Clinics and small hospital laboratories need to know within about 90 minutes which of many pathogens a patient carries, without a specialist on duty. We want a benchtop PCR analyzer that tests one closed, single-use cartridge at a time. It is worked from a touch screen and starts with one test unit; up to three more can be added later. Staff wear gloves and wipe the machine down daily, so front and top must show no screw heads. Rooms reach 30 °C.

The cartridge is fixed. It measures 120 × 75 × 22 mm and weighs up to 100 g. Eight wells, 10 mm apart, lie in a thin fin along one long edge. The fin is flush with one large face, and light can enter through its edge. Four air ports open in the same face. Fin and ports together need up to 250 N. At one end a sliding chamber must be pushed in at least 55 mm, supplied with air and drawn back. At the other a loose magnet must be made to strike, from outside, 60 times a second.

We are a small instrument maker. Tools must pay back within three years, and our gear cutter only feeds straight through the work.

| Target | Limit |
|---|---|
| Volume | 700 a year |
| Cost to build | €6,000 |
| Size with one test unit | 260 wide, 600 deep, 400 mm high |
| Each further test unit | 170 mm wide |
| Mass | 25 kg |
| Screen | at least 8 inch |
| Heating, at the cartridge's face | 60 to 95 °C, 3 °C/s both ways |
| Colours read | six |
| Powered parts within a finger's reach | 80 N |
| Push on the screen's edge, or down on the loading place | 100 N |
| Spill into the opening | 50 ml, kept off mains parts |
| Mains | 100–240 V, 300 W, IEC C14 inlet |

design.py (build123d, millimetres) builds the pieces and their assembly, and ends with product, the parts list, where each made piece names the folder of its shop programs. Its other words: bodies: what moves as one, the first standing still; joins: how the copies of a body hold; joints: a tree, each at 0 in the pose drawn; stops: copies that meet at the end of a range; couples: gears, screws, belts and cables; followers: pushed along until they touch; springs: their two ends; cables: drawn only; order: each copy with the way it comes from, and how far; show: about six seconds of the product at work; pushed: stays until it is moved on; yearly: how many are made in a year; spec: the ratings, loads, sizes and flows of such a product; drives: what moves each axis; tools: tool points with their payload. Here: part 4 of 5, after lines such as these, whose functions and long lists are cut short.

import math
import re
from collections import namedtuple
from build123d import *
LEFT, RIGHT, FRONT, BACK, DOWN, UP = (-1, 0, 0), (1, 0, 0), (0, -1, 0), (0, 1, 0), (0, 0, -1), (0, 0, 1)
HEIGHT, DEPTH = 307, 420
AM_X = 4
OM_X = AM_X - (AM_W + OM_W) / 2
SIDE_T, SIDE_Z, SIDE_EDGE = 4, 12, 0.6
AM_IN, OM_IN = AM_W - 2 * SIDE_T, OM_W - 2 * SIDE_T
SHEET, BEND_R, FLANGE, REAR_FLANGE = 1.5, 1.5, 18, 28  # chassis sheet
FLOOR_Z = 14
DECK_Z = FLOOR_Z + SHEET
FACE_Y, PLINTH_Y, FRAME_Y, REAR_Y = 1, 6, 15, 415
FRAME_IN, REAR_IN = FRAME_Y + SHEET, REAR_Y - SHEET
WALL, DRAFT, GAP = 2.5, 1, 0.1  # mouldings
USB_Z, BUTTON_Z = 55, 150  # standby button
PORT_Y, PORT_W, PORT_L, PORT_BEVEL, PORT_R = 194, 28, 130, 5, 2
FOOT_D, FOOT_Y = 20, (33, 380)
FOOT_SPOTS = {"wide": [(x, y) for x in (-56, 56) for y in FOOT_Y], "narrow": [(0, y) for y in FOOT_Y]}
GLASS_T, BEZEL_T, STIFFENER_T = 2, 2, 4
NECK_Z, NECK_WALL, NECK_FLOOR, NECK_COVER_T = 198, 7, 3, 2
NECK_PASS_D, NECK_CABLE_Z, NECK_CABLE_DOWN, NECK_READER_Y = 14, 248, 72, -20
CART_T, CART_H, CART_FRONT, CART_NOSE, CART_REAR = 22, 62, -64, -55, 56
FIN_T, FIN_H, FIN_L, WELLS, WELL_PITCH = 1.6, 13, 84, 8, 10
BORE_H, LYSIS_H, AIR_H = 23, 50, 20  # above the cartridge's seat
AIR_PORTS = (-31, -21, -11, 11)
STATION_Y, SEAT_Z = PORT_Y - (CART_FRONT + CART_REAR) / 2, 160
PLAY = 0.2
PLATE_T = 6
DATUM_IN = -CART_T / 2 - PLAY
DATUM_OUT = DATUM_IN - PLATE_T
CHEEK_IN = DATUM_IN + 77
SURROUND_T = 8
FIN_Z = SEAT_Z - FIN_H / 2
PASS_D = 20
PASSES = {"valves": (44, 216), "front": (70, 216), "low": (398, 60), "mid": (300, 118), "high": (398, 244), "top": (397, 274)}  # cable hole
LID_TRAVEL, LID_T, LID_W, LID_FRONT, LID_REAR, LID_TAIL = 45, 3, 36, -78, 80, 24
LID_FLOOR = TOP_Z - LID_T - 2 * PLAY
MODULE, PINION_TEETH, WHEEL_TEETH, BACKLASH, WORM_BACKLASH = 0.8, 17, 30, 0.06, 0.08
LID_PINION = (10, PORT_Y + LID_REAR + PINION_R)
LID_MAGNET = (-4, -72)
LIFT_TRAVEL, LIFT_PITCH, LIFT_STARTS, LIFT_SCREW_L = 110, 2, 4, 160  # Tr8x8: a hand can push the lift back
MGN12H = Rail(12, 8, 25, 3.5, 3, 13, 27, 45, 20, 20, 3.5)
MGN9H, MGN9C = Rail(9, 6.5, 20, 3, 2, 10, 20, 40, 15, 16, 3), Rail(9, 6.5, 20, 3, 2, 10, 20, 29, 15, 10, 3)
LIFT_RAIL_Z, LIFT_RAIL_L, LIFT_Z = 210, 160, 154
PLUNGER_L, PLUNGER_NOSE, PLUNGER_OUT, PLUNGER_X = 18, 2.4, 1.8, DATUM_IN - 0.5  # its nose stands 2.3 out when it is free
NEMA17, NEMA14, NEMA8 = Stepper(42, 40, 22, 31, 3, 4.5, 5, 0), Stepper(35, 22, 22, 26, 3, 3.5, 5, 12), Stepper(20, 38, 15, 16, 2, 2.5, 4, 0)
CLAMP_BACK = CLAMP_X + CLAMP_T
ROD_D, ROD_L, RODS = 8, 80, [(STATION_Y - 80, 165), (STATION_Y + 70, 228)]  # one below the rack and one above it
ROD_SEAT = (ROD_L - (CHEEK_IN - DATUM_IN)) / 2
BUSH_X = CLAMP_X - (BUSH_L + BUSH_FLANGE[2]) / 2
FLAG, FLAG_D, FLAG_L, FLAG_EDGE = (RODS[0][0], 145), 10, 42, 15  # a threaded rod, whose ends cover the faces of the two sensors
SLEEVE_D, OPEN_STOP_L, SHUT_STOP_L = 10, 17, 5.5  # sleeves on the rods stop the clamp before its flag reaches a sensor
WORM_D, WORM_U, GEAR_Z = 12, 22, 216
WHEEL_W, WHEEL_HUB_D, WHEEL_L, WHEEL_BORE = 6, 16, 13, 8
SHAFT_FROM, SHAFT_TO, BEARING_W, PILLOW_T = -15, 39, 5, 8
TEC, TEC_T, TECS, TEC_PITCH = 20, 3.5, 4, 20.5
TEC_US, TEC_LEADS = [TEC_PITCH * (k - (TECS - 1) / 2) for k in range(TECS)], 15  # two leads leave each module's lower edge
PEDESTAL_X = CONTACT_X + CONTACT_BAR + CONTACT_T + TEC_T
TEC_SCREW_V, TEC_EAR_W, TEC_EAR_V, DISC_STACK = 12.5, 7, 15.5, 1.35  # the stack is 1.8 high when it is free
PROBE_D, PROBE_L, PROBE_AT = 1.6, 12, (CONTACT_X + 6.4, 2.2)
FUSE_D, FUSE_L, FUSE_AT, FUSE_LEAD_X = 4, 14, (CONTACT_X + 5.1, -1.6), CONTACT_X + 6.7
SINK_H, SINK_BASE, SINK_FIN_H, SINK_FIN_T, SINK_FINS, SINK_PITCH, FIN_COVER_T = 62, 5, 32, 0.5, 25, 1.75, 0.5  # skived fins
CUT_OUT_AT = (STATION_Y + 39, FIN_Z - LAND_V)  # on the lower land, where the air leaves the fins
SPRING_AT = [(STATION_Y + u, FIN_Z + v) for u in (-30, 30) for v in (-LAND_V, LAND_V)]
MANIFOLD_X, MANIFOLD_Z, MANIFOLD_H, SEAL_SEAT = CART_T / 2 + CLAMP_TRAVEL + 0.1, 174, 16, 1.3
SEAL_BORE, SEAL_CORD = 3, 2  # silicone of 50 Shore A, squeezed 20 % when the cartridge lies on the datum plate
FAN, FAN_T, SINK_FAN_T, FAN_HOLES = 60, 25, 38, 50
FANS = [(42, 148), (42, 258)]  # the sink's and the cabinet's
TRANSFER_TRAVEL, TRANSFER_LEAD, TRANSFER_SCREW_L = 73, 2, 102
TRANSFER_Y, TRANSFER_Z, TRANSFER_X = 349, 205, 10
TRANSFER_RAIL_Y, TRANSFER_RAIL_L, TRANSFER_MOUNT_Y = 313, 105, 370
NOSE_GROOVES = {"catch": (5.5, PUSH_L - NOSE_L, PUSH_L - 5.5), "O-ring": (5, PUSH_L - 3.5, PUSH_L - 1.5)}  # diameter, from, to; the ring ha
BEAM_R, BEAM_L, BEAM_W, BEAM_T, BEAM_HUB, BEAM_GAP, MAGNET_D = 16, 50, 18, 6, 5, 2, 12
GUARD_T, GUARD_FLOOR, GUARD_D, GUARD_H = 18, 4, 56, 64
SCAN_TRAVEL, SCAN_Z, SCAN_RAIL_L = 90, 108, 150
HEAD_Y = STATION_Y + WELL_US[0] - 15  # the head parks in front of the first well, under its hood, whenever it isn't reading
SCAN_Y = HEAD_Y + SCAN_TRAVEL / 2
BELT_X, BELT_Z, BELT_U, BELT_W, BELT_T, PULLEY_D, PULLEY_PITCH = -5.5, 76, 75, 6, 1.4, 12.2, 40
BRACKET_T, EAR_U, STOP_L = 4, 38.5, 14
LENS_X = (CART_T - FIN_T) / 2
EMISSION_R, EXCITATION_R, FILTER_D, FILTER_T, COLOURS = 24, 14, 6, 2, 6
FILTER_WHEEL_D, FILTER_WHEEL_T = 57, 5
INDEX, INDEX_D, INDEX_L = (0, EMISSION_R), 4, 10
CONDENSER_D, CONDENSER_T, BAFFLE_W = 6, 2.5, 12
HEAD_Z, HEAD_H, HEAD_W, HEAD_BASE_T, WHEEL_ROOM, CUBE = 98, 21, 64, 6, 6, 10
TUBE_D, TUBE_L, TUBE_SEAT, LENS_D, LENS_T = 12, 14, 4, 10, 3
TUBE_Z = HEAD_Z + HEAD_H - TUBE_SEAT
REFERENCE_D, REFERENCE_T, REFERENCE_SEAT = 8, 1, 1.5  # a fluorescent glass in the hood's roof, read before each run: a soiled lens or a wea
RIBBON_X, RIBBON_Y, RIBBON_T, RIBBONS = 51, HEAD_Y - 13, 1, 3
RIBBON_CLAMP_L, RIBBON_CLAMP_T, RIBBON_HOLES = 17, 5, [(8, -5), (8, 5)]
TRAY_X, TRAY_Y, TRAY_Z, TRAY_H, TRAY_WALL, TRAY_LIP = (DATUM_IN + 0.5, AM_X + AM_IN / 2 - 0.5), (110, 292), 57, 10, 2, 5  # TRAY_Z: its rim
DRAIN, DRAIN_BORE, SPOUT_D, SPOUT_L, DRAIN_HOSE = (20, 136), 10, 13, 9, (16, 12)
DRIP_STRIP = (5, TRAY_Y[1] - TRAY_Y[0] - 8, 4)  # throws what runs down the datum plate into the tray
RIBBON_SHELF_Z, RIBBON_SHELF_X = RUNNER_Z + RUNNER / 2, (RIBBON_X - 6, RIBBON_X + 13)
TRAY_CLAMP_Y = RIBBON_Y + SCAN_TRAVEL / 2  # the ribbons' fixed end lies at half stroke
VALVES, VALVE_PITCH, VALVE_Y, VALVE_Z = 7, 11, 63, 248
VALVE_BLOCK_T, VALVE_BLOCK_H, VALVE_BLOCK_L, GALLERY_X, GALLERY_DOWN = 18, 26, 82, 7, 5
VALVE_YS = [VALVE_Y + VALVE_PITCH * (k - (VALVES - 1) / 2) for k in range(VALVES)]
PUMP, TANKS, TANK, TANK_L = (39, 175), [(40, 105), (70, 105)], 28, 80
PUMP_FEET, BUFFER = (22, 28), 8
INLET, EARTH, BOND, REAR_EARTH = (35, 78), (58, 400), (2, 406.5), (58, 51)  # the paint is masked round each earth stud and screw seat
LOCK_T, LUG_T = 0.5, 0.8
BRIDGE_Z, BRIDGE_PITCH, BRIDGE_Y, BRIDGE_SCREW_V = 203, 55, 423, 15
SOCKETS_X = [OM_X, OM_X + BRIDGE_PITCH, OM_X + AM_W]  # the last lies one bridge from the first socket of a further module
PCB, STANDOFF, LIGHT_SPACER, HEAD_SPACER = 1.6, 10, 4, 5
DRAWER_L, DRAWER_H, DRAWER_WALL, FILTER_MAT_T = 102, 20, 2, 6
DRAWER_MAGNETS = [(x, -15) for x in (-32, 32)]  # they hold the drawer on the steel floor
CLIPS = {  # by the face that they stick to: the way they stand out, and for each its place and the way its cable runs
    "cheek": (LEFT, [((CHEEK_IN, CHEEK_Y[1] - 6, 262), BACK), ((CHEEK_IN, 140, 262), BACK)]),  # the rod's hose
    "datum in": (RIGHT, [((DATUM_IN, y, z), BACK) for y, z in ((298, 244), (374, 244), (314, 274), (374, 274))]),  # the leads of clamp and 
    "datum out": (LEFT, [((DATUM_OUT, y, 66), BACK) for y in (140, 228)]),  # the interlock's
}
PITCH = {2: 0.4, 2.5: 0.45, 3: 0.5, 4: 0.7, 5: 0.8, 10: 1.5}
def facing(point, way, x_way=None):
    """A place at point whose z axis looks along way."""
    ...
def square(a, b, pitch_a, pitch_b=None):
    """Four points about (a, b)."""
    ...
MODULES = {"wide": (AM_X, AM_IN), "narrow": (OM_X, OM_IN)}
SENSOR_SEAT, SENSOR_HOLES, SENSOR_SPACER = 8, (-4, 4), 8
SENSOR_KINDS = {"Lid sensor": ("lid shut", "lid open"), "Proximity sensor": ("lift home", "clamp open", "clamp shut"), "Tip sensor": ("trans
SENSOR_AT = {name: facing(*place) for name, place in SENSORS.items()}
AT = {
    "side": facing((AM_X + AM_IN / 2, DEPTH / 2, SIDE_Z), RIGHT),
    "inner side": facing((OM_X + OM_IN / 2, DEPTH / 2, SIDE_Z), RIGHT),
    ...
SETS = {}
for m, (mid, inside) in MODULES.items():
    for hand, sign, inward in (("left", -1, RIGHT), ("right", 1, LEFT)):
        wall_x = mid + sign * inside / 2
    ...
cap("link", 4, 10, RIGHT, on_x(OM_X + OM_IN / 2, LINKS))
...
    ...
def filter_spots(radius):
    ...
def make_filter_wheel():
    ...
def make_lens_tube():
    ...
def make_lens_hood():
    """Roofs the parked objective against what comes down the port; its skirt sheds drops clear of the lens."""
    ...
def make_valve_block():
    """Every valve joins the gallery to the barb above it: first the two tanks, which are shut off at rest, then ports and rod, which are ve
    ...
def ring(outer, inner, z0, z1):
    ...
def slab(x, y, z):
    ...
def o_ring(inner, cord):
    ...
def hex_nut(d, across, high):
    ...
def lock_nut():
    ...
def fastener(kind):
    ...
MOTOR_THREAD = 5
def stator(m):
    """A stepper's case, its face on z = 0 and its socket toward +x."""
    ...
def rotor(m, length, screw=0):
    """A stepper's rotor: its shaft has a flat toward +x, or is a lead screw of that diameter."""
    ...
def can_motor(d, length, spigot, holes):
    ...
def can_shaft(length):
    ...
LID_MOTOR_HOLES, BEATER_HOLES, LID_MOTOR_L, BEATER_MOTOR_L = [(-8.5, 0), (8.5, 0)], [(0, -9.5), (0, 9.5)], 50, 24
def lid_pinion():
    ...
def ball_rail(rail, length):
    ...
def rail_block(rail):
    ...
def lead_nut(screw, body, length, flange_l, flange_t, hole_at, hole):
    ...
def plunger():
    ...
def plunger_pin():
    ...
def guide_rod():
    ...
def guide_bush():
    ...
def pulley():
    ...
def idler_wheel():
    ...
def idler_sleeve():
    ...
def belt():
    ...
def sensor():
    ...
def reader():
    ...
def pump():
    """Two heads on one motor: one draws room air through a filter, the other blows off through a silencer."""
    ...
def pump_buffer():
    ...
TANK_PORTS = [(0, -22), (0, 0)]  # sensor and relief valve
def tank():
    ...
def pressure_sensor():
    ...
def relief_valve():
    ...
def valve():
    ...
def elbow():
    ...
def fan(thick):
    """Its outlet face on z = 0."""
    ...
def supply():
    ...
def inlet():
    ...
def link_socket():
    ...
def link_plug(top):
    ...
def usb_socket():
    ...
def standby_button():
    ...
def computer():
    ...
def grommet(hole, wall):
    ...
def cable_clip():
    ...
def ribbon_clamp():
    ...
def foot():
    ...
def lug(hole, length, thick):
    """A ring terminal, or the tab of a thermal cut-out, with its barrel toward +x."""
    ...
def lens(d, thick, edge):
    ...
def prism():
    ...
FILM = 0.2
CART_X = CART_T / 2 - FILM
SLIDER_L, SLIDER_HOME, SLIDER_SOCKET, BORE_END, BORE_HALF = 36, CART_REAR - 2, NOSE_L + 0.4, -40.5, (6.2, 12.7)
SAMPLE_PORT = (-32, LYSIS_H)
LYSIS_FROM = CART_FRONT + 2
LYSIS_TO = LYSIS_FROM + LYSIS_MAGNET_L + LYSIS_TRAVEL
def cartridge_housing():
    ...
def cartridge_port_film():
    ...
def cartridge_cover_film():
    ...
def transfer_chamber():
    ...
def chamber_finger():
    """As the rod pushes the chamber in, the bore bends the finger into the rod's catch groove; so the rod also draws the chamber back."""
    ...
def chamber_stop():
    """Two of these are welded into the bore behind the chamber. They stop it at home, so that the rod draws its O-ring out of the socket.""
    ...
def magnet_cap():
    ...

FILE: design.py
# ================================================================ assembly
def fasteners(kind):
    part = fastener(kind)
    return [place * part for s in SETS.values() if s.kind == kind for place in s.places]


def copies(name):
    """The names of the copies in a set of fasteners."""
    kind, first = SETS[name].kind, 1
    for other, s in SETS.items():
        if other == name:
            return many(kind, len(s.places), first)
        first += len(s.places) * (s.kind == kind)


def many(piece, count, first=1):
    return [f"{piece}-{k}" for k in range(first, first + count)]

def clips_on(face):
    before = list(CLIPS)[:list(CLIPS).index(face)]
    return many("Cable clip", len(CLIPS[face][1]), 1 + sum(len(CLIPS[other][1]) for other in before))


def each(places, part):
    return [place * part for place in places]


SIDE_LEFT = [facing((x, DEPTH / 2, SIDE_Z), LEFT, FRONT) for x in (OM_X - OM_IN / 2, AM_X - AM_IN / 2)]
FEET = [(MODULES[m][0] + x, y) for m in MODULES for x, y in FOOT_SPOTS[m]]
BEARINGS = [AT["pinion shaft"] * Pos(0, 0, z) for z in (SHAFT_FROM, SHAFT_TO - BEARING_W)]
SOCKETS = [facing((x, REAR_IN, BRIDGE_Z), BACK) for x in SOCKETS_X]
IDLER = facing((BELT_X, STATION_Y - BELT_U, BELT_Z), RIGHT)
LYSIS = facing((0, STATION_Y + (LYSIS_FROM + LYSIS_TO) / 2, SEAT_Z + LYSIS_H), BACK)
LIGHT_SPACERS = [p * Pos(0, 0, -PCB - LIGHT_SPACER) for m in MODULES for p in SETS[f"{m} light"].places]
SENSOR_SPACERS = [p * Pos(0, 0, -SENSOR_SEAT - SENSOR_SPACER) for p in SETS["scan home"].places]
HEAD_SPACERS = [p * Pos(0, 0, -PCB - HEAD_SPACER) for p in SETS["optics board"].places]
EARTHS = [facing((*EARTH, DECK_Z), UP, LEFT), facing((*BOND, DECK_Z), UP), facing((REAR_EARTH[0], REAR_IN, REAR_EARTH[1]), FRONT, LEFT)]
FAN_AT = [facing((x, REAR_IN, z), FRONT) for x, z in FANS]
CUT_OUT = facing((CLAMP_BACK + SINK_BASE, *CUT_OUT_AT), RIGHT)

if __name__ == "__main__":
    outer_side, inner_side, runner = make_side_plate(), make_inner_side_plate(), make_tray_runner()
    assembly = Compound(children=[
        *each([AT["side"], SIDE_LEFT[0]], outer_side),  # Side plate
        *each([SIDE_LEFT[1], AT["inner side"]], inner_side),  # Inner side plate
        AT["wide top"] * make_wide_top(),  # Wide top-1
        AT["narrow top"] * make_narrow_top(),  # Narrow top-1
        AT["wide floor"] * make_wide_floor(),  # Wide floor-1
        AT["narrow floor"] * make_narrow_floor(),  # Narrow floor-1
        AT["wide frame"] * make_wide_front_frame(),  # Wide front frame-1
        AT["narrow frame"] * make_narrow_front_frame(),  # Narrow front frame-1
        AT["wide rear"] * make_wide_rear_panel(),  # Wide rear panel-1
        AT["narrow rear"] * make_narrow_rear_panel(),  # Narrow rear panel-1
        AT["wide fascia"] * make_wide_fascia(),  # Wide fascia-1
        AT["narrow fascia"] * make_narrow_fascia(),  # Narrow fascia-1
        AT["wide bar"] * make_wide_light_bar(),  # Wide light bar-1
        AT["narrow bar"] * make_narrow_light_bar(),  # Narrow light bar-1
        AT["wide light"] * make_wide_light_board(),  # Wide light board-1
        AT["narrow light"] * make_narrow_light_board(),  # Narrow light board-1
        *each(LIGHT_SPACERS, ring(6, 3.2, 0, LIGHT_SPACER)),  # Light board spacer
        AT["drawer"] * make_filter_drawer(),  # Filter drawer-1
        AT["drawer"] * Pos(0, 0, DRAWER_WALL - DRAWER_H) * make_filter_mat(),  # Filter mat-1
        *each([AT["drawer"] * Pos(x, y, -DRAWER_H) for x, y in DRAWER_MAGNETS], ring(6, 0, 0, DRAWER_WALL)),  # Drawer magnet
        *each([Pos(x, y, FLOOR_Z) for x, y in FEET], foot()),  # Foot
        *each([facing((x, y, DECK_Z), DOWN) for x, y in FEET], ring(4, 0, 0, 10)),  # Foot stud
        AT["neck"] * make_screen_neck(),  # Screen neck-1
        AT["neck cover"] * make_neck_cover(),  # Neck cover-1
        AT["shell"] * make_screen_shell(),  # Screen shell-1
        AT["stiffener"] * make_screen_stiffener(),  # Screen stiffener-1
        AT["shell"] * make_display_frame(),  # Display frame-1
        AT["shell"] * Pos(0, VIEW_Y, 0) * make_display(),  # Display-1
        AT["shell"] * Pos(0, 0, BEZEL_T) * make_touch_glass(),  # Touch glass-1
        *each([AT["reader"], AT["sample reader"]], reader()),  # Code reader
        AT["usb"] * usb_socket(),  # USB socket-1
        facing((OM_X, FACE_Y, BUTTON_Z), FRONT) * standby_button(),  # Standby button-1
        facing((OM_X, FACE_Y + WALL, BUTTON_Z), BACK) * hex_nut(16, 19, 3),  # Button nut-1
        AT["carrier"] * make_computer_carrier(),  # Computer carrier-1
        AT["computer"] * computer(),  # Computer-1
        *each(SOCKETS, link_socket()),  # Link socket
        *each(SOCKETS[:2], link_plug(BRIDGE_Y - REAR_IN)),  # Bridge plug
        SOCKETS[2] * link_plug(15),  # Socket cover-1
        AT["bridge board"] * make_bridge_board(),  # Bridge board-1
        AT["bridge shell"] * make_bridge_shell(),  # Bridge shell-1
        AT["inlet"] * inlet(),  # Mains inlet-1
        AT["supply"] * supply(),  # Power supply-1
        *each([place * Pos(0, 0, -SHEET) for place in EARTHS], ring(4, 0, 0, 10)),  # Earth stud
        *each(EARTHS, lug(4.3, 15, LUG_T)),  # Earth terminal
        *each([place * Pos(0, 0, LUG_T) for place in EARTHS], ring(8, 4.3, 0, LOCK_T)),  # Toothed washer
        *each([place * Pos(0, 0, LUG_T + LOCK_T) for place in EARTHS], hex_nut(4, 7, 3.2)),  # Earth nut
        FAN_AT[0] * fan(SINK_FAN_T),  # Sink fan-1
        FAN_AT[1] * fan(FAN_T),  # Fan-1
        AT["datum"] * make_datum_plate(),  # Datum plate-1
        AT["cheek"] * make_cheek_plate(),  # Cheek plate-1
        *each([facing((DATUM_OUT, y, z), RIGHT) for y, z in PASSES.values()], grommet(PASS_D, PLATE_T)),  # Grommet
        facing((OM_X, FRAME_IN, NECK_CABLE_Z), FRONT) * grommet(NECK_PASS_D, SHEET + NECK_WALL),  # Neck grommet-1
        AT["stiffener"] * Pos(*SCREEN_CABLE, -WALL - NECK_WALL) * grommet(NECK_PASS_D, WALL + NECK_WALL),  # Screen grommet-1
        *each([facing(point, out, along) for out, clips in CLIPS.values() for point, along in clips], cable_clip()),  # Cable clip
        AT["tray"] * make_drip_tray(),  # Drip tray-1
        Pos(*DRAIN, 0) * ring(*DRAIN_HOSE, SIDE_Z, TRAY_Z + SUMP_FLOOR - 1),  # Drain hose-1
        Pos(DATUM_IN + DRIP_STRIP[0] / 2, sum(TRAY_Y) / 2, TRAY_Z + 1) * slab(*DRIP_STRIP),  # Drip strip-1
        *each([AT["front runner"], AT["rear runner"]], runner),  # Tray runner
        AT["ribbon shelf"] * make_ribbon_shelf(),  # Ribbon shelf-1
        *each([Pos(x, y, RIBBON_SHELF_Z) for x, y in TRAY_STUDS], ring(3, 0, 0, 10)),  # Tray stud
        *each([Pos(x, y, RIBBON_SHELF_Z + SHEET + RIBBON_CLAMP_T) for x, y in TRAY_STUDS], hex_nut(3, 5.5, 2.4)),  # Ribbon nut
        *each([Pos(RIBBON_X, TRAY_CLAMP_Y, RIBBON_SHELF_Z + SHEET), facing((RIBBON_X, RIBBON_Y, HEAD_Z - HEAD_BASE_T), DOWN)], ribbon_clamp()),  # Ribbon clamp
        AT["surround"] * make_port_surround(),  # Port surround-1
        AT["lid"] * make_lid(),  # Lid-1
        AT["lid"] * Pos(LID_MAGNET) * ring(6, 0, 0, 2),  # Lid magnet-1
        Pos(-LID_W / 2 - LID_SEAL_SET, PORT_Y, LID_FLOOR) * make_lid_seal(),  # Lid seal-1
        AT["lid motor"] * can_motor(25, LID_MOTOR_L, 7, LID_MOTOR_HOLES),  # Lid gearmotor-1
        AT["lid motor"] * can_shaft(SURROUND_T - PLAY),  # Lid motor shaft-1
        Pos(*LID_PINION, LID_FLOOR + PLAY) * lid_pinion(),  # Lid pinion-1
        *each([SENSOR_AT[name] for name in SENSOR_KINDS["Lid sensor"]], sensor()),  # Lid sensor
        *each([SENSOR_AT[name] for name in SENSOR_KINDS["Proximity sensor"]], sensor()),  # Proximity sensor
        *each([SENSOR_AT[name] for name in SENSOR_KINDS["Tip sensor"]], sensor()),  # Tip sensor
        *each(SENSOR_SPACERS, ring(6, 3.2, 0, SENSOR_SPACER)),  # Sensor spacer
        facing((DATUM_OUT, STATION_Y, LIFT_RAIL_Z), LEFT, UP) * ball_rail(MGN12H, LIFT_RAIL_L),  # Lift rail-1
        AT["lift block"] * rail_block(MGN12H),  # Lift block-1
        AT["lift shelf"] * make_motor_shelf(),  # Motor shelf-1
        AT["lift motor"] * stator(NEMA17),  # Lift motor-1
        AT["lift motor"] * rotor(NEMA17, LIFT_SCREW_L, 8),  # Lift lead screw-1
        AT["lift nut"] * lead_nut(8, 10.2, 10, 22, 3.5, 8, 3),  # Lift nut-1
        AT["nut block"] * make_lift_nut_block(),  # Lift nut block-1
        AT["lift bridge"] * make_lift_bridge(),  # Lift bridge-1
        AT["cartridge"] * make_front_cradle_jaw(),  # Front cradle jaw-1
        AT["cartridge"] * make_rear_cradle_jaw(),  # Rear cradle jaw-1
        AT["plunger"] * plunger(),  # Spring plunger-1
        AT["plunger"] * plunger_pin(),  # Plunger pin-1
        AT["anvil"] * make_anvil(),  # Anvil-1
        AT["cartridge"] * cartridge_housing(),  # Cartridge housing-1
        AT["cartridge"] * cartridge_port_film(),  # Cartridge port film-1
        AT["cartridge"] * cartridge_cover_film(),  # Cartridge cover film-1
        AT["cartridge"] * Pos(CART_T / 2 - FIN_T + FILM / 2, 0, 0.5 - FIN_H) * slab(FILM, FIN_L - 6, FIN_H - 1),  # Cartridge fin strip-1
        AT["cartridge"] * Pos(1.5 - CART_X, SAMPLE_PORT[0], SAMPLE_PORT[1] - 8) * slab(3, 16, 16),  # Sample lid-1
        AT["cartridge"] * Pos(0, 49.5, 47) * slab(14, 7, 8),  # Swab lid-1
        AT["cartridge"] * Pos(0, CART_FRONT + 1, LYSIS_H - 7) * slab(14, 2, 14),  # Lysis end panel-1
        LYSIS * ring(9, 0, -3.5, 3.5),  # Lysis magnet-1
        *each([LYSIS, LYSIS * Rot(180, 0, 0)], magnet_cap()),  # Lysis magnet cap
        AT["cartridge"] * Pos(0, SLIDER_HOME, BORE_H) * transfer_chamber(),  # Transfer chamber-1
        *each([AT["cartridge"] * Pos(0, SLIDER_HOME, BORE_H) * Rot(0, turn, 0) for turn in (0, 180)], chamber_finger()),  # Chamber finger
        *each([AT["cartridge"] * Pos(0, SLIDER_HOME, BORE_H) * Rot(0, turn, 0) for turn in (0, 180)], chamber_stop()),  # Chamber stop
        *each([facing((DATUM_IN - ROD_SEAT, *rod), RIGHT) for rod in RODS], guide_rod()),  # Guide rod
        *each([facing((CHEEK_IN, *rod), LEFT) for rod in RODS], ring(SLEEVE_D, ROD_D + 0.2, 0, OPEN_STOP_L)),  # Long stop sleeve
        *each([facing((DATUM_IN, *rod), RIGHT) for rod in RODS], ring(SLEEVE_D, ROD_D + 0.2, 0, SHUT_STOP_L)),  # Short stop sleeve
        AT["clamp plate"] * make_clamp_plate(),  # Clamp plate-1
        *each([facing((BUSH_X, *rod), RIGHT) for rod in RODS], guide_bush()),  # Guide bush
        facing((CHEEK_IN - 13.5, *FLAG), RIGHT) * ring(FLAG_D, 0, -FLAG_L, 0),  # Clamp flag-1
        facing((CLAMP_BACK, *FLAG), RIGHT) * hex_nut(FLAG_D, 16, 5),  # Flag nut-1
        AT["rack"] * make_clamp_rack(),  # Clamp rack-1
        AT["pinion shaft"] * make_pinion_shaft(),  # Pinion shaft-1
        AT["worm wheel"] * worm_wheel(),  # Worm wheel-1
        AT["front pillow"] * make_pillow_block(),  # Pillow block-1
        AT["rear pillow"] * make_floating_pillow_block(),  # Floating pillow block-1
        BEARINGS[1] * ring(12.8, 10.4, BEARING_W, BEARING_W + BEARING_FLOAT),  # Wave washer-1
        *each(BEARINGS, ring(8.2, 6, 0, BEARING_W)),  # Pinion bearing inner ring
        *each(BEARINGS, ring(13, 8.6, 0, BEARING_W)),  # Pinion bearing outer ring
        AT["worm"] * make_worm(),  # Worm-1
        AT["worm"] * ring(8.5, 5, 0, BEARING_W),  # Worm bearing inner ring-1
        AT["worm"] * ring(16, 9.1, 0, BEARING_W),  # Worm bearing outer ring-1
        AT["worm frame"] * make_worm_frame(),  # Worm frame-1
        AT["clamp motor"] * stator(NEMA17),  # Clamp motor-1
        AT["clamp motor"] * Rot(0, 0, -90) * rotor(NEMA17, 24),  # Clamp rotor-1
        AT["manifold"] * make_port_manifold(),  # Port manifold-1
        *each([facing((MANIFOLD_X + SEAL_SEAT - SEAL_CORD / 2, STATION_Y + u, SEAT_Z + AIR_H), LEFT) for u in AIR_PORTS], o_ring(SEAL_BORE, SEAL_CORD)),  # Port seal
        AT["contact"] * make_contact_plate(),  # Contact plate-1
        in_contact_plate(*PROBE_AT) * ring(PROBE_D, 0, -PROBE_L, 0),  # Platinum sensor-1
        in_contact_plate(*FUSE_AT) * ring(FUSE_D, 0, -FUSE_L, 0),  # Thermal fuse-1
        *each([facing((PEDESTAL_X, STATION_Y + u, FIN_Z), LEFT) for u in TEC_US], slab(TEC, TEC, TEC_T)),  # Thermoelectric module
        AT["heater frame"] * make_heater_frame(),  # Heater frame-1
        *each(SETS["modules"].places, ring(8, 3.2, -DISC_STACK, 0)),  # Disc spring stack
        AT["heater frame"] * lead_potting(),  # Lead potting-1
        AT["gasket"] * make_heater_gasket(),  # Heater gasket-1
        AT["sink"] * make_heat_sink(),  # Heat sink-1
        AT["sink"] * Pos(0, 0, SINK_BASE + SINK_FIN_H) * make_fin_cover(),  # Fin cover-1
        CUT_OUT * lug(3.4, 20, 3.5),  # Thermal cut-out-1
        *each([facing((CLAMP_BACK + SINK_BASE, y, z), RIGHT) for y, z in SPRING_AT], make_heater_spring()),  # Heater spring
        AT["duct"] * make_air_duct(),  # Air duct-1
        facing((DATUM_IN, TRANSFER_RAIL_Y, TRANSFER_Z), RIGHT) * ball_rail(MGN9C, TRANSFER_RAIL_L),  # Transfer rail-1
        AT["transfer block"] * rail_block(MGN9C),  # Transfer block-1
        AT["slide"] * make_transfer_slide(),  # Transfer slide-1
        AT["push rod"] * make_push_rod(),  # Push rod-1

        AT["push rod"] * Pos(0, 0, NOSE_GROOVES["O-ring"][1] + 0.75) * o_ring(5, 1.5),  # Nose seal-1
        AT["push rod"] * Rot(180, 0, 0) * elbow(),  # Air elbow-1
        AT["transfer nut"] * lead_nut(5, 8, 12, 19, 3, 7, 2.9),  # Transfer nut-1
        AT["transfer mount"] * make_transfer_mount(),  # Transfer mount-1
        AT["transfer motor"] * stator(NEMA14),  # Transfer motor-1
        AT["transfer motor"] * rotor(NEMA14, TRANSFER_SCREW_L, 5),  # Transfer lead screw-1
        AT["guard"] * make_beater_guard(),  # Beater guard-1
        AT["beater motor"] * can_motor(28, BEATER_MOTOR_L, 10, BEATER_HOLES),  # Beater motor-1
        AT["beater motor"] * can_shaft(GUARD_T - 0.5),  # Beater rotor-1
        AT["beam"] * make_beater_beam(),  # Beater beam-1
        *each([AT["beam"] * Pos(0, v, 1) for v in (-BEAM_R, BEAM_R)], ring(MAGNET_D, 0, 0, BEAM_T - 1)),  # Beater magnet
        facing((DATUM_IN, SCAN_Y, SCAN_Z), RIGHT) * ball_rail(MGN9H, SCAN_RAIL_L),  # Scan rail-1
        AT["scan block"] * rail_block(MGN9H),  # Scan block-1
        AT["scan motor"] * stator(NEMA17),  # Scan motor-1
        AT["scan motor"] * rotor(NEMA17, 18),  # Scan rotor-1
        AT["scan motor"] * Pos(0, 0, BELT_X - DATUM_OUT) * pulley(),  # Scan pulley-1
        *each(SETS["scan stop"].places + SETS["transfer stop"].places, ring(6, 3.2, -STOP_L, 0)),  # End stop
        IDLER * idler_wheel(),  # Idler-1
        IDLER * idler_sleeve(),  # Idler sleeve-1
        facing((DATUM_OUT, STATION_Y - BELT_U, BELT_Z), LEFT) * ring(10, 5.3, 0, 1),  # Idler washer-1
        facing((DATUM_OUT - 1, STATION_Y - BELT_U, BELT_Z), LEFT) * lock_nut(),  # Idler nut-1
        facing((BELT_X, STATION_Y, BELT_Z), RIGHT) * belt(),  # Scan belt-1
        AT["head bracket"] * make_head_bracket(),  # Head bracket-1
        AT["belt block"] * make_belt_block(),  # Belt block-1
        AT["belt plate"] * make_belt_plate(),  # Belt plate-1
        AT["optics"] * make_optical_housing(),  # Optical housing-1
        AT["optics base"] * make_optical_base(),  # Optical base-1
        AT["filter wheel"] * make_filter_wheel(),  # Filter wheel-1
        *each([AT["filter wheel"] * Pos(x, y, FILTER_WHEEL_T - FILTER_T) for x, y in filter_spots(EMISSION_R)], ring(FILTER_D, 0, 0, FILTER_T)),  # Emission filter
        *each([AT["filter wheel"] * Pos(x, y, FILTER_WHEEL_T - FILTER_T) for x, y in filter_spots(EXCITATION_R)], ring(FILTER_D, 0, 0, FILTER_T)),  # Excitation filter
        AT["filter wheel"] * Pos(INDEX) * ring(3, 0, 0, 2),  # Index magnet-1
        AT["optics"] * Pos(INDEX) * ring(INDEX_D, 0, -INDEX_L, 0),  # Index sensor-1
        AT["optics"] * Pos(-EMISSION_R, 0, WHEEL_ROOM) * slab(CUBE, CUBE, CUBE),  # Beam splitter-1
        AT["optics"] * Pos(-EXCITATION_R, 0, WHEEL_ROOM) * prism(),  # Mirror prism-1
        Pos(LENS_X, HEAD_Y, TUBE_Z) * make_lens_tube(),  # Lens tube-1
        Pos(LENS_X, HEAD_Y, TUBE_Z + TUBE_L - LENS_T) * lens(LENS_D, LENS_T, 1.7),  # Objective lens-1
        *each([AT["optics"] * Pos(x, y, -CONDENSER_T - 0.5) for x, y in BEAMS], lens(CONDENSER_D, CONDENSER_T, 1.4)),  # Condenser lens
        AT["colour motor"] * stator(NEMA8),  # Colour motor-1
        AT["colour motor"] * rotor(NEMA8, 18),  # Colour rotor-1
        AT["optics board"] * make_optics_board(),  # Optics board-1
        *each(HEAD_SPACERS, ring(6, 3.2, 0, HEAD_SPACER)),  # Optics board spacer
        AT["hood"] * make_lens_hood(),  # Lens hood-1
        AT["hood"] * ring(REFERENCE_D, 0, REFERENCE_SEAT - REFERENCE_T, REFERENCE_SEAT),  # Reference glass-1
        AT["valve block"] * make_valve_block(),  # Valve block-1
        *each([facing((DATUM_IN + VALVE_BLOCK_T, y, VALVE_Z), RIGHT) for y in VALVE_YS[:2]], valve()),  # Tank valve
        *each([facing((DATUM_IN + VALVE_BLOCK_T, y, VALVE_Z), RIGHT) for y in VALVE_YS[2:]], valve()),  # Valve
        AT["pump"] * pump(),  # Air pump-1
        *each([facing((DATUM_IN, y, z), RIGHT) for y, z in square(*PUMP, *PUMP_FEET)], pump_buffer()),  # Pump buffer
        *each([facing((DATUM_IN, y, z), RIGHT) for y, z in TANKS], tank()),  # Air tank
        *each([facing((DATUM_IN + TANK, y, z - 22), RIGHT) for y, z in TANKS], pressure_sensor()),  # Pressure sensor
        facing((DATUM_IN + TANK, *TANKS[0]), RIGHT) * relief_valve(),  # Pressure relief valve-1
        facing((DATUM_IN + TANK, *TANKS[1]), RIGHT) * relief_valve(),  # Vacuum relief valve-1
        AT["Motion board"] * make_motion_board(),  # Motion board-1
        AT["Thermal board"] * make_thermal_board(),  # Thermal board-1
        AT["Fluidics board"] * make_fluidics_board(),  # Fluidics board-1
        *fasteners("Button screw M3x16"),  # Button screw M3x16
        *fasteners("Button screw M3x20"),  # Button screw M3x20
        *fasteners("Button screw M3x6"),  # Button screw M3x6
        *fasteners("Button screw M3x8"),  # Button screw M3x8
        *fasteners("Button screw M4x12"),  # Button screw M4x12
        *fasteners("Button screw M4x8"),  # Button screw M4x8
        *fasteners("Cap screw M2.5x8"),  # Cap screw M2.5x8
        *fasteners("Cap screw M2x12"),  # Cap screw M2x12
        *fasteners("Cap screw M2x16"),  # Cap screw M2x16
        *fasteners("Cap screw M2x6"),  # Cap screw M2x6
        *fasteners("Cap screw M3x10"),  # Cap screw M3x10
        *fasteners("Cap screw M3x12"),  # Cap screw M3x12
        *fasteners("Cap screw M3x14"),  # Cap screw M3x14
        *fasteners("Cap screw M3x20"),  # Cap screw M3x20
        *fasteners("Cap screw M3x25"),  # Cap screw M3x25
        *fasteners("Cap screw M3x6"),  # Cap screw M3x6
        *fasteners("Cap screw M3x8"),  # Cap screw M3x8
        *fasteners("Cap screw M4x10"),  # Cap screw M4x10
        *fasteners("Cap screw M4x12"),  # Cap screw M4x12
        *fasteners("Cap screw M4x16"),  # Cap screw M4x16
        *fasteners("Cap screw M4x8"),  # Cap screw M4x8
        *fasteners("Cap screw M5x25"),  # Cap screw M5x25
        *fasteners("Clinch nut M3"),  # Clinch nut M3
        *fasteners("Clinch nut M4"),  # Clinch nut M4
        *fasteners("Clinch stand-off M3x8"),  # Clinch stand-off M3x8
        *fasteners("Clinch stand-off M3x16"),  # Clinch stand-off M3x16
        *fasteners("Countersunk screw M3x10"),  # Countersunk screw M3x10
        *fasteners("Countersunk screw M3x12"),  # Countersunk screw M3x12
        *fasteners("Countersunk screw M3x16"),  # Countersunk screw M3x16
        *fasteners("Countersunk screw M3x6"),  # Countersunk screw M3x6
        *fasteners("Countersunk screw M3x8"),  # Countersunk screw M3x8
        *fasteners("Countersunk screw M4x12"),  # Countersunk screw M4x12
        *fasteners("Dowel pin 3x8"),  # Dowel pin 3x8
        *fasteners("Hose barb M3"),  # Hose barb M3
        *fasteners("Set screw M3x4"),  # Set screw M3x4
        *fasteners("Set screw M3x5"),  # Set screw M3x5
        *fasteners("Set screw M3x6"),  # Set screw M3x6
        *fasteners("Set screw M4x4"),  # Set screw M4x4
        *fasteners("Set screw M4x5"),  # Set screw M4x5
        *fasteners("Blanking plug M5"),  # Blanking plug M5
        *fasteners("Shoulder screw M3x7"),  # Shoulder screw M3x7
        *fasteners("Stand-off M3x6"),  # Stand-off M3x6
        *fasteners("Tapping screw 2.2x6.5"),  # Tapping screw 2.2x6.5
        *fasteners("Tapping screw 2.9x9.5"),  # Tapping screw 2.9x9.5
    ])


# ================================================================ product
def female(d, points, z0, z1, pitch=None):
    return [{"male": False, "d": d, "pitch": pitch or PITCH[d], "from": [x, y, z0], "to": [x, y, z1]} for x, y in points]


def male(d, z0, z1, pitch=None):
    return [{"male": True, "d": d, "pitch": pitch or PITCH[d], "from": [0, 0, z0], "to": [0, 0, z1]}]


def made(name, material, finish, **more):
    return {name: {"folder": name.lower().replace(" ", "_"), "material": material, "finish": finish, **more}}


def bought(name, what, finish, material, grams, threads=None, **more):
    return {name: {"bought": what, "finish": finish, "material": material, "grams": grams, **({"threads": threads} if threads else {}), **more}}


def stepper(case, shaft, what, m, grams, threads=None):
    return {**bought(case, what, "black paint", "steel", round(0.8 * grams), female(m.screw, square(0, 0, m.holes), 0, -m.thread)),
            **bought(shaft, what, "stainless steel", "stainless steel 304", round(0.2 * grams), threads)}


def guide(rail_name, block_name, what, rail, length, grams):
    return {**bought(rail_name, f"ball rail {what[:-1]} x {length}", "stainless steel", "stainless steel 420", round(length * rail.w * rail.h * 0.0066)),
            **bought(block_name, f"ball rail carriage {what}", "stainless steel", "stainless steel 420", grams,
                     female(3, square(0, 0, rail.along, rail.across), rail.top, rail.top - rail.thread))}


def standard(s):
    head = s.kind.rsplit(" ", 1)[0]
    size = s.kind.split()[-1]
    norm = {"Cap screw": "ISO4762", "Countersunk screw": "ISO10642", "Button screw": "ISO7380", "Set screw": "ISO4026", "Tapping screw": "TAPPING",
            "Dowel pin": "ISO2338", "Clinch nut": "CLINCH", "Clinch stand-off": "STANDOFF"}
    if head in norm:
        return {s.kind: {"bought": f"{norm[head]} {size}"}}
    if head == "Stand-off":
        return bought(s.kind, "hexagon stand-off M3 x 10, male and female", "brass", "brass C360", 2, male(3, 0, -s.length) + female(3, [(0, 0)], STANDOFF, STANDOFF - 6))
    if head == "Shoulder screw":
        return bought(s.kind, "shoulder screw 4 x 20, M3", "stainless steel", "stainless steel 303", 3, male(3, 0, -s.length))
    if head == "Blanking plug":
        return bought(s.kind, "blanking plug M5 with sealing washer", "brass", "brass C360", 2, male(5, 0, -4))
    return bought(s.kind, "hose barb M3 for 2 mm bore, with sealing washer", "brass", "brass C360", 0.6, male(3, 0, -3))


ALU, STEEL, POM, PC_ABS = "aluminium 6061-T6", "galvanised steel DX51D", "acetal (POM)", "PC-ABS V0"
WHITE, GREY, BLACK, ANODISED, BLACK_ANODISED = "#dcdcd2 plastic", "#9a938e paint", "#1c1e1e paint", "aluminium", "black anodised aluminium"
CARTRIDGE, PLUNGER = "single-use PCR test cartridge", "spring plunger M5 x 18 with thread lock, round pin 2.4, stroke 2.3, 6 to 20 N"
PIECES = {}

for entry in [
    *[made(name, ALU, "#d9d8d2 paint") for name in ("Side plate", "Inner side plate")],
    *[made(name, ALU, GREY) for name in ("Wide top", "Narrow top")],
    *[made(f"{size} {name}", STEEL, BLACK) for size in ("Wide", "Narrow") for name in ("floor", "front frame", "rear panel")],
    *[made(f"{size} fascia", PC_ABS, WHITE) for size in ("Wide", "Narrow")],
    *[made(f"{size} light bar", "acrylic", "#22e884 plastic") for size in ("Wide", "Narrow")],
    *[made(f"{name} board", "FR4", "green") for name in ("Wide light", "Narrow light", "Motion", "Thermal", "Fluidics", "Optics", "Bridge")],
    made("Filter drawer", PC_ABS, "#2a2c2c plastic"), made("Filter mat", "felt", "white felt"),
    made("Screen neck", ALU, "#d9d8d2 paint"), made("Neck cover", "aluminium 5052-H32", "#d9d8d2 paint"),
    made("Screen shell", PC_ABS, "#1c1e24 plastic"), made("Screen stiffener", ALU, "aluminium"), made("Display frame", "aluminium 5052-H32", "#161a38 paint"),
    made("Computer carrier", STEEL, "zinc steel"), made("Bridge shell", PC_ABS, "#2a2c2c plastic"),
    made("Lid", POM, "#a8a29a plastic"), made("Lid seal", "foam", "black foam"),
    *[made(name, ALU, ANODISED) for name in ("Datum plate", "Cheek plate", "Motor shelf", "Lift nut block", "Lift bridge", "Clamp plate", "Pillow block",
                                             "Worm frame", "Port manifold", "Contact plate", "Transfer slide", "Transfer mount", "Beater guard", "Beater beam",
                                             "Head bracket", "Belt block", "Valve block", "Floating pillow block", "Tray runner")],
    *[made(name, ALU, BLACK_ANODISED) for name in ("Port surround", "Optical housing", "Optical base", "Filter wheel", "Lens tube", "Lens hood")],
    made("Front cradle jaw", POM, "black plastic"), made("Rear cradle jaw", POM, "black plastic"),
    made("Anvil", "phenolic laminate", "#7a4a26 plastic"),
    *[made(name, "steel C45", "blackened steel") for name in ("Clamp rack", "Pinion shaft")], made("Worm", "steel C45", "polished steel"),
    made("Heater frame", "phenolic laminate", "#7a4a26 plastic"), made("Heater gasket", "foam", "black foam"),
    made("Heat sink", "aluminium 6063-T6", ANODISED), made("Heater spring", "stainless steel 304", "stainless steel"),
    made("Air duct", PC_ABS, "#3a3a3a plastic"), made("Push rod", "stainless steel 303", "stainless steel"), made("Belt plate", "stainless steel 304", "stainless steel"),
    made("Fin cover", "PC V0", "black plastic"), made("Drip tray", "PP V0", "#2a2c2c plastic"), made("Ribbon shelf", STEEL, "zinc steel"),
    *[standard(s) for s in SETS.values()],
    *[{name: {"bought": what}} for name, what in {
        "Foot stud": "STUD M4x10", "Earth stud": "STUD M4x10", "Earth nut": "ISO4032 M4", "Idler nut": "ISO7040 M5", "Idler washer": "ISO7089 M5",
        "Lid magnet": "MAGNET 6x2", "Drawer magnet": "MAGNET 6x2", "Beater magnet": "MAGNET 12x5", "Clamp flag": f"ROD M{FLAG_D}x{FLAG_L}", "Flag nut": f"ISO4035 M{FLAG_D}",
        "Tray stud": "STUD M3x10", "Ribbon nut": "ISO4032 M3", "Index magnet": "MAGNET 3x2", "Port seal": "ORING 3x2", "Nose seal": "ORING 5x1.5",
        "Pinion bearing inner ring": "BEARING 686", "Pinion bearing outer ring": "BEARING 686",
        "Worm bearing inner ring": "BEARING 625", "Worm bearing outer ring": "BEARING 625"}.items()],
    bought("Foot", f"rubber foot {FOOT_D} x {FLOOR_Z} with M4 insert", "black rubber", "rubber", 6, female(4, [(0, 0)], 0, -10)),
    bought("Light board spacer", "nylon spacer 6 x 3.2 x 4", "white plastic", "PA6", 0.1),
    bought("Optics board spacer", "nylon spacer 6 x 3.2 x 5", "black plastic", "PA6", 0.1),
    bought("Sensor spacer", f"nylon spacer 6 x 3.2 x {SENSOR_SPACER}", "black plastic", "PA6", 0.2),
    bought("Drain hose", "silicone hose 12 x 16", "white rubber", "silicone", 3),
    bought("Drip strip", "self-adhesive EPDM strip 4 x 5", "black rubber", "rubber", 4),
    bought("Ribbon clamp", "screw-down clamp for flat cables 8 wide", "white plastic", "PA6", 0.8),
    bought("Display", "9 inch WXGA TFT display 12 V 5 W", "#c9f4e2 plastic", "glass", 375),
    bought("Touch glass", "projected capacitive touch glass 234 x 158 x 2", "#141838 plastic", "glass", 70),
    bought("Code reader", "2D code reader module 5 V 1 W", "black plastic", "PC", 9, female(2, [(-11, 0), (11, 0)], 0, -12)),
    bought("USB socket", "panel socket USB-A", "#30343c plastic", "PBT-GF30", 8, female(3, [(-12, 0), (12, 0)], 0, -3)),
    bought("Standby button", "push button 16 mm, 24 V", "stainless steel", "stainless steel 304", 12, male(16, 0, -14, 1)),
    bought("Button nut", "panel nut M16 x 1", "stainless steel", "stainless steel 304", 3, female(16, [(0, 0)], 0, 3, 1)),
    bought("Computer", "3.5 inch single-board computer 24 V 12 W with heat sink and terminated CAN port", "green plastic", "FR4", 210),
    bought("Link socket", "float-mount panel socket D-sub DE-9, 5 A, that floats 0.4 each way", "zinc steel", "steel", 8, female(3, [(-12.5, 0), (12.5, 0)], 0, -3)),
    bought("Bridge plug", "board plug D-sub DE-9, 5 A", "zinc steel", "steel", 4),
    bought("Socket cover", "CAN terminating plug D-sub DE-9, 120 ohm", "black plastic", "PBT-GF30", 4),
    bought("Mains inlet", "IEC C14 inlet 250 V 10 A with two-pole switch and fuse T 8 A", "black plastic", "PA6-GF30 V0", 45),
    bought("Power supply", "enclosed power supply 100-240 V to 24 V 350 W, closed top", "aluminium", "aluminium", 680, female(3, square(0, 0, 46, 160), 0, 6)),
    bought("Earth terminal", "crimp ring terminal M4", "brass", "brass C260", 1),
    bought("Toothed washer", "toothed lock washer DIN 6797 A M4", "zinc steel", "spring steel", 0.1),
    bought("Neck grommet", "rubber grommet for a 14 mm hole in an 8.5 mm wall", "black rubber", "rubber", 1),
    bought("Screen grommet", "rubber grommet for a 14 mm hole in a 9.5 mm wall", "black rubber", "rubber", 1),
    bought("Fan", "fan 60 x 60 x 25, 24 V 4 W, with threaded inserts", "black plastic", "PBT-GF30", 75, female(4, square(0, 0, FAN_HOLES), 0, FAN_T)),
    bought("Sink fan", "high-pressure fan 60 x 60 x 38, 24 V 12 W, 90 m3/h free, 600 Pa shut off, PWM input, with threaded inserts", "black plastic", "PBT-GF30", 130,
           female(4, square(0, 0, FAN_HOLES), 0, SINK_FAN_T)),
    bought("Grommet", "rubber grommet for a 20 mm hole in 6 mm plate", "black rubber", "rubber", 1.5),
    bought("Lid gearmotor", "25 mm DC gear motor 100:1 with encoder, 24 V 3 W", "zinc steel", "steel", 85, female(3, LID_MOTOR_HOLES, 0, -MOTOR_THREAD)),
    bought("Lid motor shaft", "25 mm DC gear motor 100:1 with encoder, 24 V 3 W", "stainless steel", "steel", 6),
    bought("Lid pinion", "spur gear, module 0.8, 17 teeth, 4 mm D bore", "brass", "brass C360", 3),
    bought("Worm wheel", f"throated worm wheel, module {MODULE}, {WHEEL_TEETH} teeth, for a right-hand single-start worm of {WORM_D} mm, bore {WHEEL_BORE}, greased",
           "bronze", "phosphor bronze", 30, [{"male": False, "d": 4, "pitch": 0.7, "from": [WHEEL_HUB_D / 2, 0, 9.5], "to": [WHEEL_BORE / 2, 0, 9.5]}]),
    bought("Lid sensor", "Hall position sensor 24 V, NPN, on at 15 mT, off at 10 mT, element 1 mm behind its mounting face", "black plastic", "PBT-GF30", 8),
    bought("Proximity sensor", "inductive proximity sensor, top-sensing, 3 mm on all metals, 24 V, NPN", "#d8a020 plastic", "PBT-GF30", 8),
    bought("Tip sensor", "inductive proximity sensor, front-sensing, 3 mm on all metals, 24 V, NPN", "#d8a020 plastic", "PBT-GF30", 8),
    guide("Lift rail", "Lift block", "MGN12H", MGN12H, LIFT_RAIL_L, 54),
    guide("Transfer rail", "Transfer block", "MGN9C", MGN9C, TRANSFER_RAIL_L, 16),
    guide("Scan rail", "Scan block", "MGN9H", MGN9H, SCAN_RAIL_L, 26),
    stepper("Lift motor", "Lift lead screw", "stepper motor NEMA 17, 24 V 1.2 A 0.4 N m, with lead screw Tr8x8", NEMA17, 340, male(8, 2.5, LIFT_SCREW_L, LIFT_PITCH)),
    stepper("Clamp motor", "Clamp rotor", "stepper motor NEMA 17, 24 V 1.2 A 0.4 N m", NEMA17, 290),
    stepper("Scan motor", "Scan rotor", "stepper motor NEMA 17, 0.9 degree, 24 V 1.2 A 0.36 N m", NEMA17, 290),
    stepper("Transfer motor", "Transfer lead screw", "short stepper motor NEMA 14, 24 V 0.7 A 0.06 N m, with encoder and lead screw Tr5x2", NEMA14, 140,
            male(5, 2.5, TRANSFER_SCREW_L, TRANSFER_LEAD)),
    stepper("Colour motor", "Colour rotor", "stepper motor NEMA 8, 24 V 0.6 A 0.04 N m", NEMA8, 80),
    bought("Index sensor", "Hall switch 5 V, barrel 4 x 10", "black plastic", "PBT-GF30", 1),
    bought("Lift nut", "flanged lead nut Tr8x8", "bronze", "phosphor bronze", 9, female(8, [(0, 0)], -3.5, 10, LIFT_PITCH) + female(3, [(-8, 0), (8, 0)], 0, -3.5)),
    bought("Transfer nut", "anti-backlash lead nut Tr5x2", "black plastic", POM, 2, female(5, [(0, 0)], -3, 12, TRANSFER_LEAD)),
    bought("Beater motor", "brushless motor 28 mm with Hall sensors and driver, 24 V 12 W", "aluminium", "steel", 68, female(3, BEATER_HOLES, 0, -MOTOR_THREAD)),
    bought("Beater rotor", "brushless motor 28 mm with Hall sensors and driver, 24 V 12 W", "stainless steel", "steel", 6),
    bought("Guide rod", "hardened and ground shaft 8 h6 x 80, tapped M4 at both ends", "chrome", "hardened shaft steel", 29,
           female(4, [(0, 0)], 0, 10) + female(4, [(0, 0)], ROD_L, ROD_L - 10)),
    bought("Guide bush", "linear ball bushing 8 x 15 x 45 with centre flange, sealed and greased", "chrome", "bearing steel 100Cr6", 45),
    bought("Spring plunger", PLUNGER, "stainless steel", "stainless steel 303", 1.6, male(5, -0.5, -PLUNGER_L)),
    bought("Plunger pin", PLUNGER, "stainless steel", "stainless steel 303", 0.2),
    bought("Thermal fuse", "thermal fuse 121 C, 10 A, 4 x 14, insulated", "white plastic", "ceramic", 1),
    bought("Platinum sensor", "temperature probe Pt1000, 1.6 x 12", "white plastic", "ceramic", 0.1),
    bought("Thermoelectric module", "thermoelectric cycling module 20 x 20, 6 V 5 A 30 W, with graphite faces", "white plastic", "ceramic", 6),
    bought("Disc spring stack", f"three disc springs 8 x 3.2 x 0.4 in series, free height 1.8, 185 N at {DISC_STACK}", "stainless steel", "spring steel", 0.4),
    bought("Wave washer", f"bearing preload wave washer 12.8 x 10.4 x 0.15, free height 1.4, 20 N at {BEARING_FLOAT}", "blackened steel", "spring steel", 0.05),
    bought("Lead potting", "epoxy potting compound for 180 C", "black plastic", "epoxy", 0.5),
    bought("Thermal cut-out", "bimetal thermal cut-out 85 C, 10 A, with screw tab", "zinc steel", "steel", 2),
    bought("Air elbow", "swivel elbow M5 with barb for 2 mm bore", "brass", "brass C360", 3, male(5, 0, -4)),
    bought("Scan pulley", "timing pulley GT2, 20 teeth, bore 5", "aluminium", ALU, 5,
           [{"male": False, "d": 3, "pitch": 0.5, "from": [8, 0, -6.5], "to": [2.5, 0, -6.5]}]),
    bought("Idler", "toothed idler GT2, 20 teeth, with ball bearings", "aluminium", ALU, 3), bought("Idler sleeve", "toothed idler GT2, 20 teeth, with ball bearings", "stainless steel", "steel", 3),
    bought("End stop", "nylon spacer 6 x 3.2 x 14", "black plastic", "PA6", 0.3),
    bought("Long stop sleeve", f"nylon spacer 10 x 8.2 x {OPEN_STOP_L}", "black plastic", "PA6", 0.9),
    bought("Short stop sleeve", f"nylon spacer 10 x 8.2 x {SHUT_STOP_L}", "black plastic", "PA6", 0.3),
    bought("Cable clip", "self-adhesive cable clip 12 x 12 with its tie", "white plastic", "PA6", 0.4),
    bought("Scan belt", "timing belt GT2 340 x 6", "black rubber", "rubber CR", 3),
    bought("Emission filter", "band-pass emission filter 6 x 2, one of six bands", "#d03020 plastic", "glass", 0.15),
    bought("Excitation filter", "band-pass excitation filter 6 x 2, one of six bands", "#2060d0 plastic", "glass", 0.15),
    bought("Beam splitter", "beam splitter cube 10 mm", "clear", "glass", 2.5), bought("Mirror prism", "right-angle prism 10 mm", "clear", "glass", 1.3),
    bought("Objective lens", "plano-convex lens 10 mm, focal length 20", "clear", "glass", 0.5),
    bought("Reference glass", f"broad-band fluorescent reference glass {REFERENCE_D} x {REFERENCE_T}", "#c8d860 plastic", "glass", 0.15),
    bought("Condenser lens", "plano-convex lens 6 mm, focal length 9", "clear", "glass", 0.15),
    bought("Valve", "solenoid valve 3/2, 10 mm, 24 V 1 W, with face gasket and top exhaust", "black plastic", "PBT-GF30", 14),
    bought("Tank valve", "solenoid valve 2/2, normally closed, 10 mm, 24 V 1 W, with face gasket", "black plastic", "PBT-GF30", 14),
    bought("Pressure relief valve", "relief valve M5 with sealing washer, blows off at 100 kPa", "brass", "brass C360", 5, male(5, 0, -4)),
    bought("Vacuum relief valve", "relief valve M5 with sealing washer and filter, lets air in at -60 kPa", "brass", "brass C360", 5, male(5, 0, -4)),
    bought("Air pump", "twin-head diaphragm air pump, -70 and +130 kPa, with inlet filter and silencer, 24 V 9 W", "#505458 plastic", "PPS-GF40", 230,
           female(3, square(0, 0, *PUMP_FEET), 0, 7)),
    bought("Pump buffer", "rubber buffer 8 x 8, M3 male and female", "black rubber", "rubber NR", 1.5, female(3, [(0, 0)], 0, 4.5) + male(3, BUFFER, BUFFER + 6)),
    bought("Air tank", "air reservoir 30 ml with two barbs and two M5 ports", "aluminium", ALU, 85,
           female(3, [(0, -22), (0, 22)], 0, MOTOR_THREAD) + female(5, TANK_PORTS, TANK, TANK - 4)),
    bought("Pressure sensor", "pressure sensor -100 to +100 kPa, M5, 5 V", "stainless steel", "stainless steel 304", 10, male(5, 0, -4)),
    # the cartridge is the work; those of its parts that push the heater or couple to the rod belong to the mechanism while it is in
    *[bought(name, CARTRIDGE, finish, "PP", grams, prop=name not in ("Cartridge housing", "Cartridge port film", "Transfer chamber", "Chamber finger", "Chamber stop"))
      for name, finish, grams in (
        ("Cartridge housing", "#e8e8e4 plastic", 62), ("Cartridge port film", "clear", 1.5), ("Cartridge cover film", "clear", 1), ("Cartridge fin strip", "clear", 0.2),
        ("Sample lid", "#2458a8 plastic", 0.7), ("Swab lid", "#2458a8 plastic", 0.7), ("Lysis end panel", "#e8e8e4 plastic", 0.5), ("Lysis magnet", "nickel", 3.3),
        ("Lysis magnet cap", "#e8e8e4 plastic", 0.3), ("Transfer chamber", "#e8e8e4 plastic", 5), ("Chamber finger", "#e8e8e4 plastic", 0.1),
        ("Chamber stop", "#e8e8e4 plastic", 0.9))],
]:
    PIECES.update(entry)


def one(*names):
    return [f"{name}-1" for name in names]


CARTRIDGE_PARTS = one("Cartridge housing", "Cartridge port film", "Cartridge cover film", "Cartridge fin strip", "Sample lid", "Swab lid", "Lysis end panel",
                      "Lysis magnet") + many("Lysis magnet cap", 2) + many("Chamber stop", 2)
FINGERS = {"upper finger": ("Chamber finger-1", 1), "lower finger": ("Chamber finger-2", -1)}
FILTERS = many("Emission filter", COLOURS) + many("Excitation filter", COLOURS)
BODIES = {
    "frame": [],
    "lid": one("Lid", "Lid magnet"),
    "lid rotor": one("Lid motor shaft", "Lid pinion"),
    "lift": one("Lift block", "Lift nut", "Lift nut block", "Lift bridge", "Front cradle jaw", "Rear cradle jaw", "Spring plunger", "Plunger pin") + CARTRIDGE_PARTS,
    "lift rotor": one("Lift lead screw"),
    "chamber": one("Transfer chamber"),
    **{name: [copy] for name, (copy, _) in FINGERS.items()},
    "clamp": one("Clamp plate", "Clamp flag", "Flag nut", "Clamp rack", "Port manifold") + many("Guide bush", 2) + many("Port seal", len(AIR_PORTS)),
    "heater": one("Contact plate", "Platinum sensor", "Thermal fuse", "Heater frame", "Lead potting", "Heater gasket", "Heat sink", "Fin cover", "Thermal cut-out")
              + many("Thermoelectric module", TECS) + many("Disc spring stack", 2 * TECS),
    "pinion": one("Pinion shaft", "Worm wheel") + many("Pinion bearing inner ring", 2),
    "worm": one("Worm", "Worm bearing inner ring", "Clamp rotor"),
    "transfer": one("Transfer block", "Transfer slide", "Push rod", "Nose seal", "Air elbow", "Transfer nut"),
    "transfer rotor": one("Transfer lead screw"),
    "beater": one("Beater rotor", "Beater beam") + many("Beater magnet", 2),
    "head": one("Scan block", "Head bracket", "Belt block", "Belt plate", "Optical housing", "Optical base", "Beam splitter", "Mirror prism", "Lens tube",
                "Objective lens", "Colour motor", "Index sensor", "Optics board") + ["Ribbon clamp-2"] + many("Optics board spacer", 2) + many("Condenser lens", 2),
    "scan rotor": one("Scan rotor", "Scan pulley"),
    "idler": one("Idler"),
    "filter wheel": one("Colour rotor", "Filter wheel", "Index magnet") + FILTERS,
    "drawer": one("Filter drawer", "Filter mat") + many("Drawer magnet", 2),
}
for name, s in SETS.items():
    if s.body != "frame":
        BODIES[s.body] += copies(name)
BODIES["clamp"] += many("Heater spring", len(SPRING_AT))


def joined(how, names, to):
    return [[name, to, how] for name in names]


JOINS = [
    *[join for m in MODULES for hand in ("left", "right") for part, piece in (("floor", "floor"), ("frame", "front frame"), ("rear", "rear panel"))
      for join in joined("press", copies(f"{m} {hand} {part} nuts"), f"{m.title()} {piece}-1")],
    *joined("press", copies("link nuts"), "Inner side plate-1"), *joined("press", copies("inlet nuts") + copies("wide bridge nuts"), "Wide rear panel-1"),
    *joined("press", copies("narrow bridge nut"), "Narrow rear panel-1"),
    *joined("press", copies("wide link pin"), "Inner side plate-1"), *joined("press", copies("narrow link pin"), "Inner side plate-2"),
    *joined("press", copies("carrier nuts") + copies("computer posts"), "Computer carrier-1"),
    *joined("press", many("Earth stud", 2), "Wide floor-1"), ["Earth stud-3", "Wide rear panel-1", "press"],
    *joined("press", many("Foot stud", 4), "Wide floor-1"), *joined("press", many("Foot stud", 2, 5), "Narrow floor-1"),
    *joined("press", many("Tray stud", 2), "Ribbon shelf-1"), *[["Drip tray-1", runner, "rests"] for runner in many("Tray runner", 2)],
    ["Drain hose-1", "Drip tray-1", "press"], ["Drip strip-1", "Datum plate-1", "glue"],
    *joined("press", copies("lift rail pins") + copies("transfer rail pins") + copies("scan rail pins"), "Datum plate-1"),
    *joined("press", copies("slide pins"), "Transfer slide-1"), *joined("press", copies("front pillow pin") + copies("rear pillow pin"), "Cheek plate-1"),
    *joined("press", copies("screen posts"), "Display frame-1"),
    *joined("glue", one("Display", "Touch glass"), "Display frame-1"), ["Screen stiffener-1", "Screen shell-1", "glue"],
    ["Filter mat-1", "Filter drawer-1", "press"], *joined("glue", many("Drawer magnet", 2), "Filter drawer-1"),
    *joined("solder", many("Bridge plug", 2), "Bridge board-1"),
    ["Socket cover-1", "Link socket-3", "press"],  # plugged on, and held by the friction of shell and contacts
    *joined("glue", clips_on("cheek"), "Cheek plate-1"), *joined("glue", clips_on("datum in") + clips_on("datum out"), "Datum plate-1"),
    *joined("glue", many("Short stop sleeve", 2), "Datum plate-1"), *joined("glue", many("Long stop sleeve", 2), "Cheek plate-1"),
    ["Lid magnet-1", "Lid-1", "press"], ["Lid seal-1", "Port surround-1", "glue"], ["Lid pinion-1", "Lid motor shaft-1", "glue"],
    ["Cartridge housing-1", "Front cradle jaw-1", "rests"], ["Cartridge housing-1", "Rear cradle jaw-1", "rests"], ["Cartridge housing-1", "Plunger pin-1", "snap"],
    *joined("press", many("Port seal", len(AIR_PORTS)), "Port manifold-1"),
    *joined("press", many("Pinion bearing inner ring", 2), "Pinion shaft-1"), ["Worm bearing inner ring-1", "Worm-1", "press"],
    ["Pinion bearing outer ring-1", "Pillow block-1", "press"], ["Worm bearing outer ring-1", "Worm frame-1", "press"],
    *joined("glue", one("Platinum sensor", "Thermal fuse"), "Contact plate-1"), ["Lead potting-1", "Heater frame-1", "glue"],
    *joined("glue", one("Fin cover", "Heater gasket"), "Heat sink-1"),
    *joined("glue", many("Beater magnet", 2), "Beater beam-1"), *joined("glue", FILTERS + one("Index magnet"), "Filter wheel-1"),
    ["Index sensor-1", "Optical base-1", "glue"], ["Reference glass-1", "Lens hood-1", "glue"],
    ["Beam splitter-1", "Optical housing-1", "glue"], ["Mirror prism-1", "Beam splitter-1", "glue"],
    ["Lens tube-1", "Optical housing-1", "glue"], ["Objective lens-1", "Lens tube-1", "glue"], *joined("glue", many("Condenser lens", 2), "Optical base-1"),
]


def joint(name, kind, moves, at, axis, limits=None, on="frame", **more):
    return {"name": name, "type": kind, "on": on, "moves": moves, "at": list(at), "axis": list(axis), **({"range": limits} if limits else {}), **more}


def spot(name):
    return tuple(AT[name].position)


SLIDER_TRAVEL = SLIDER_HOME - SLIDER_L - BORE_END
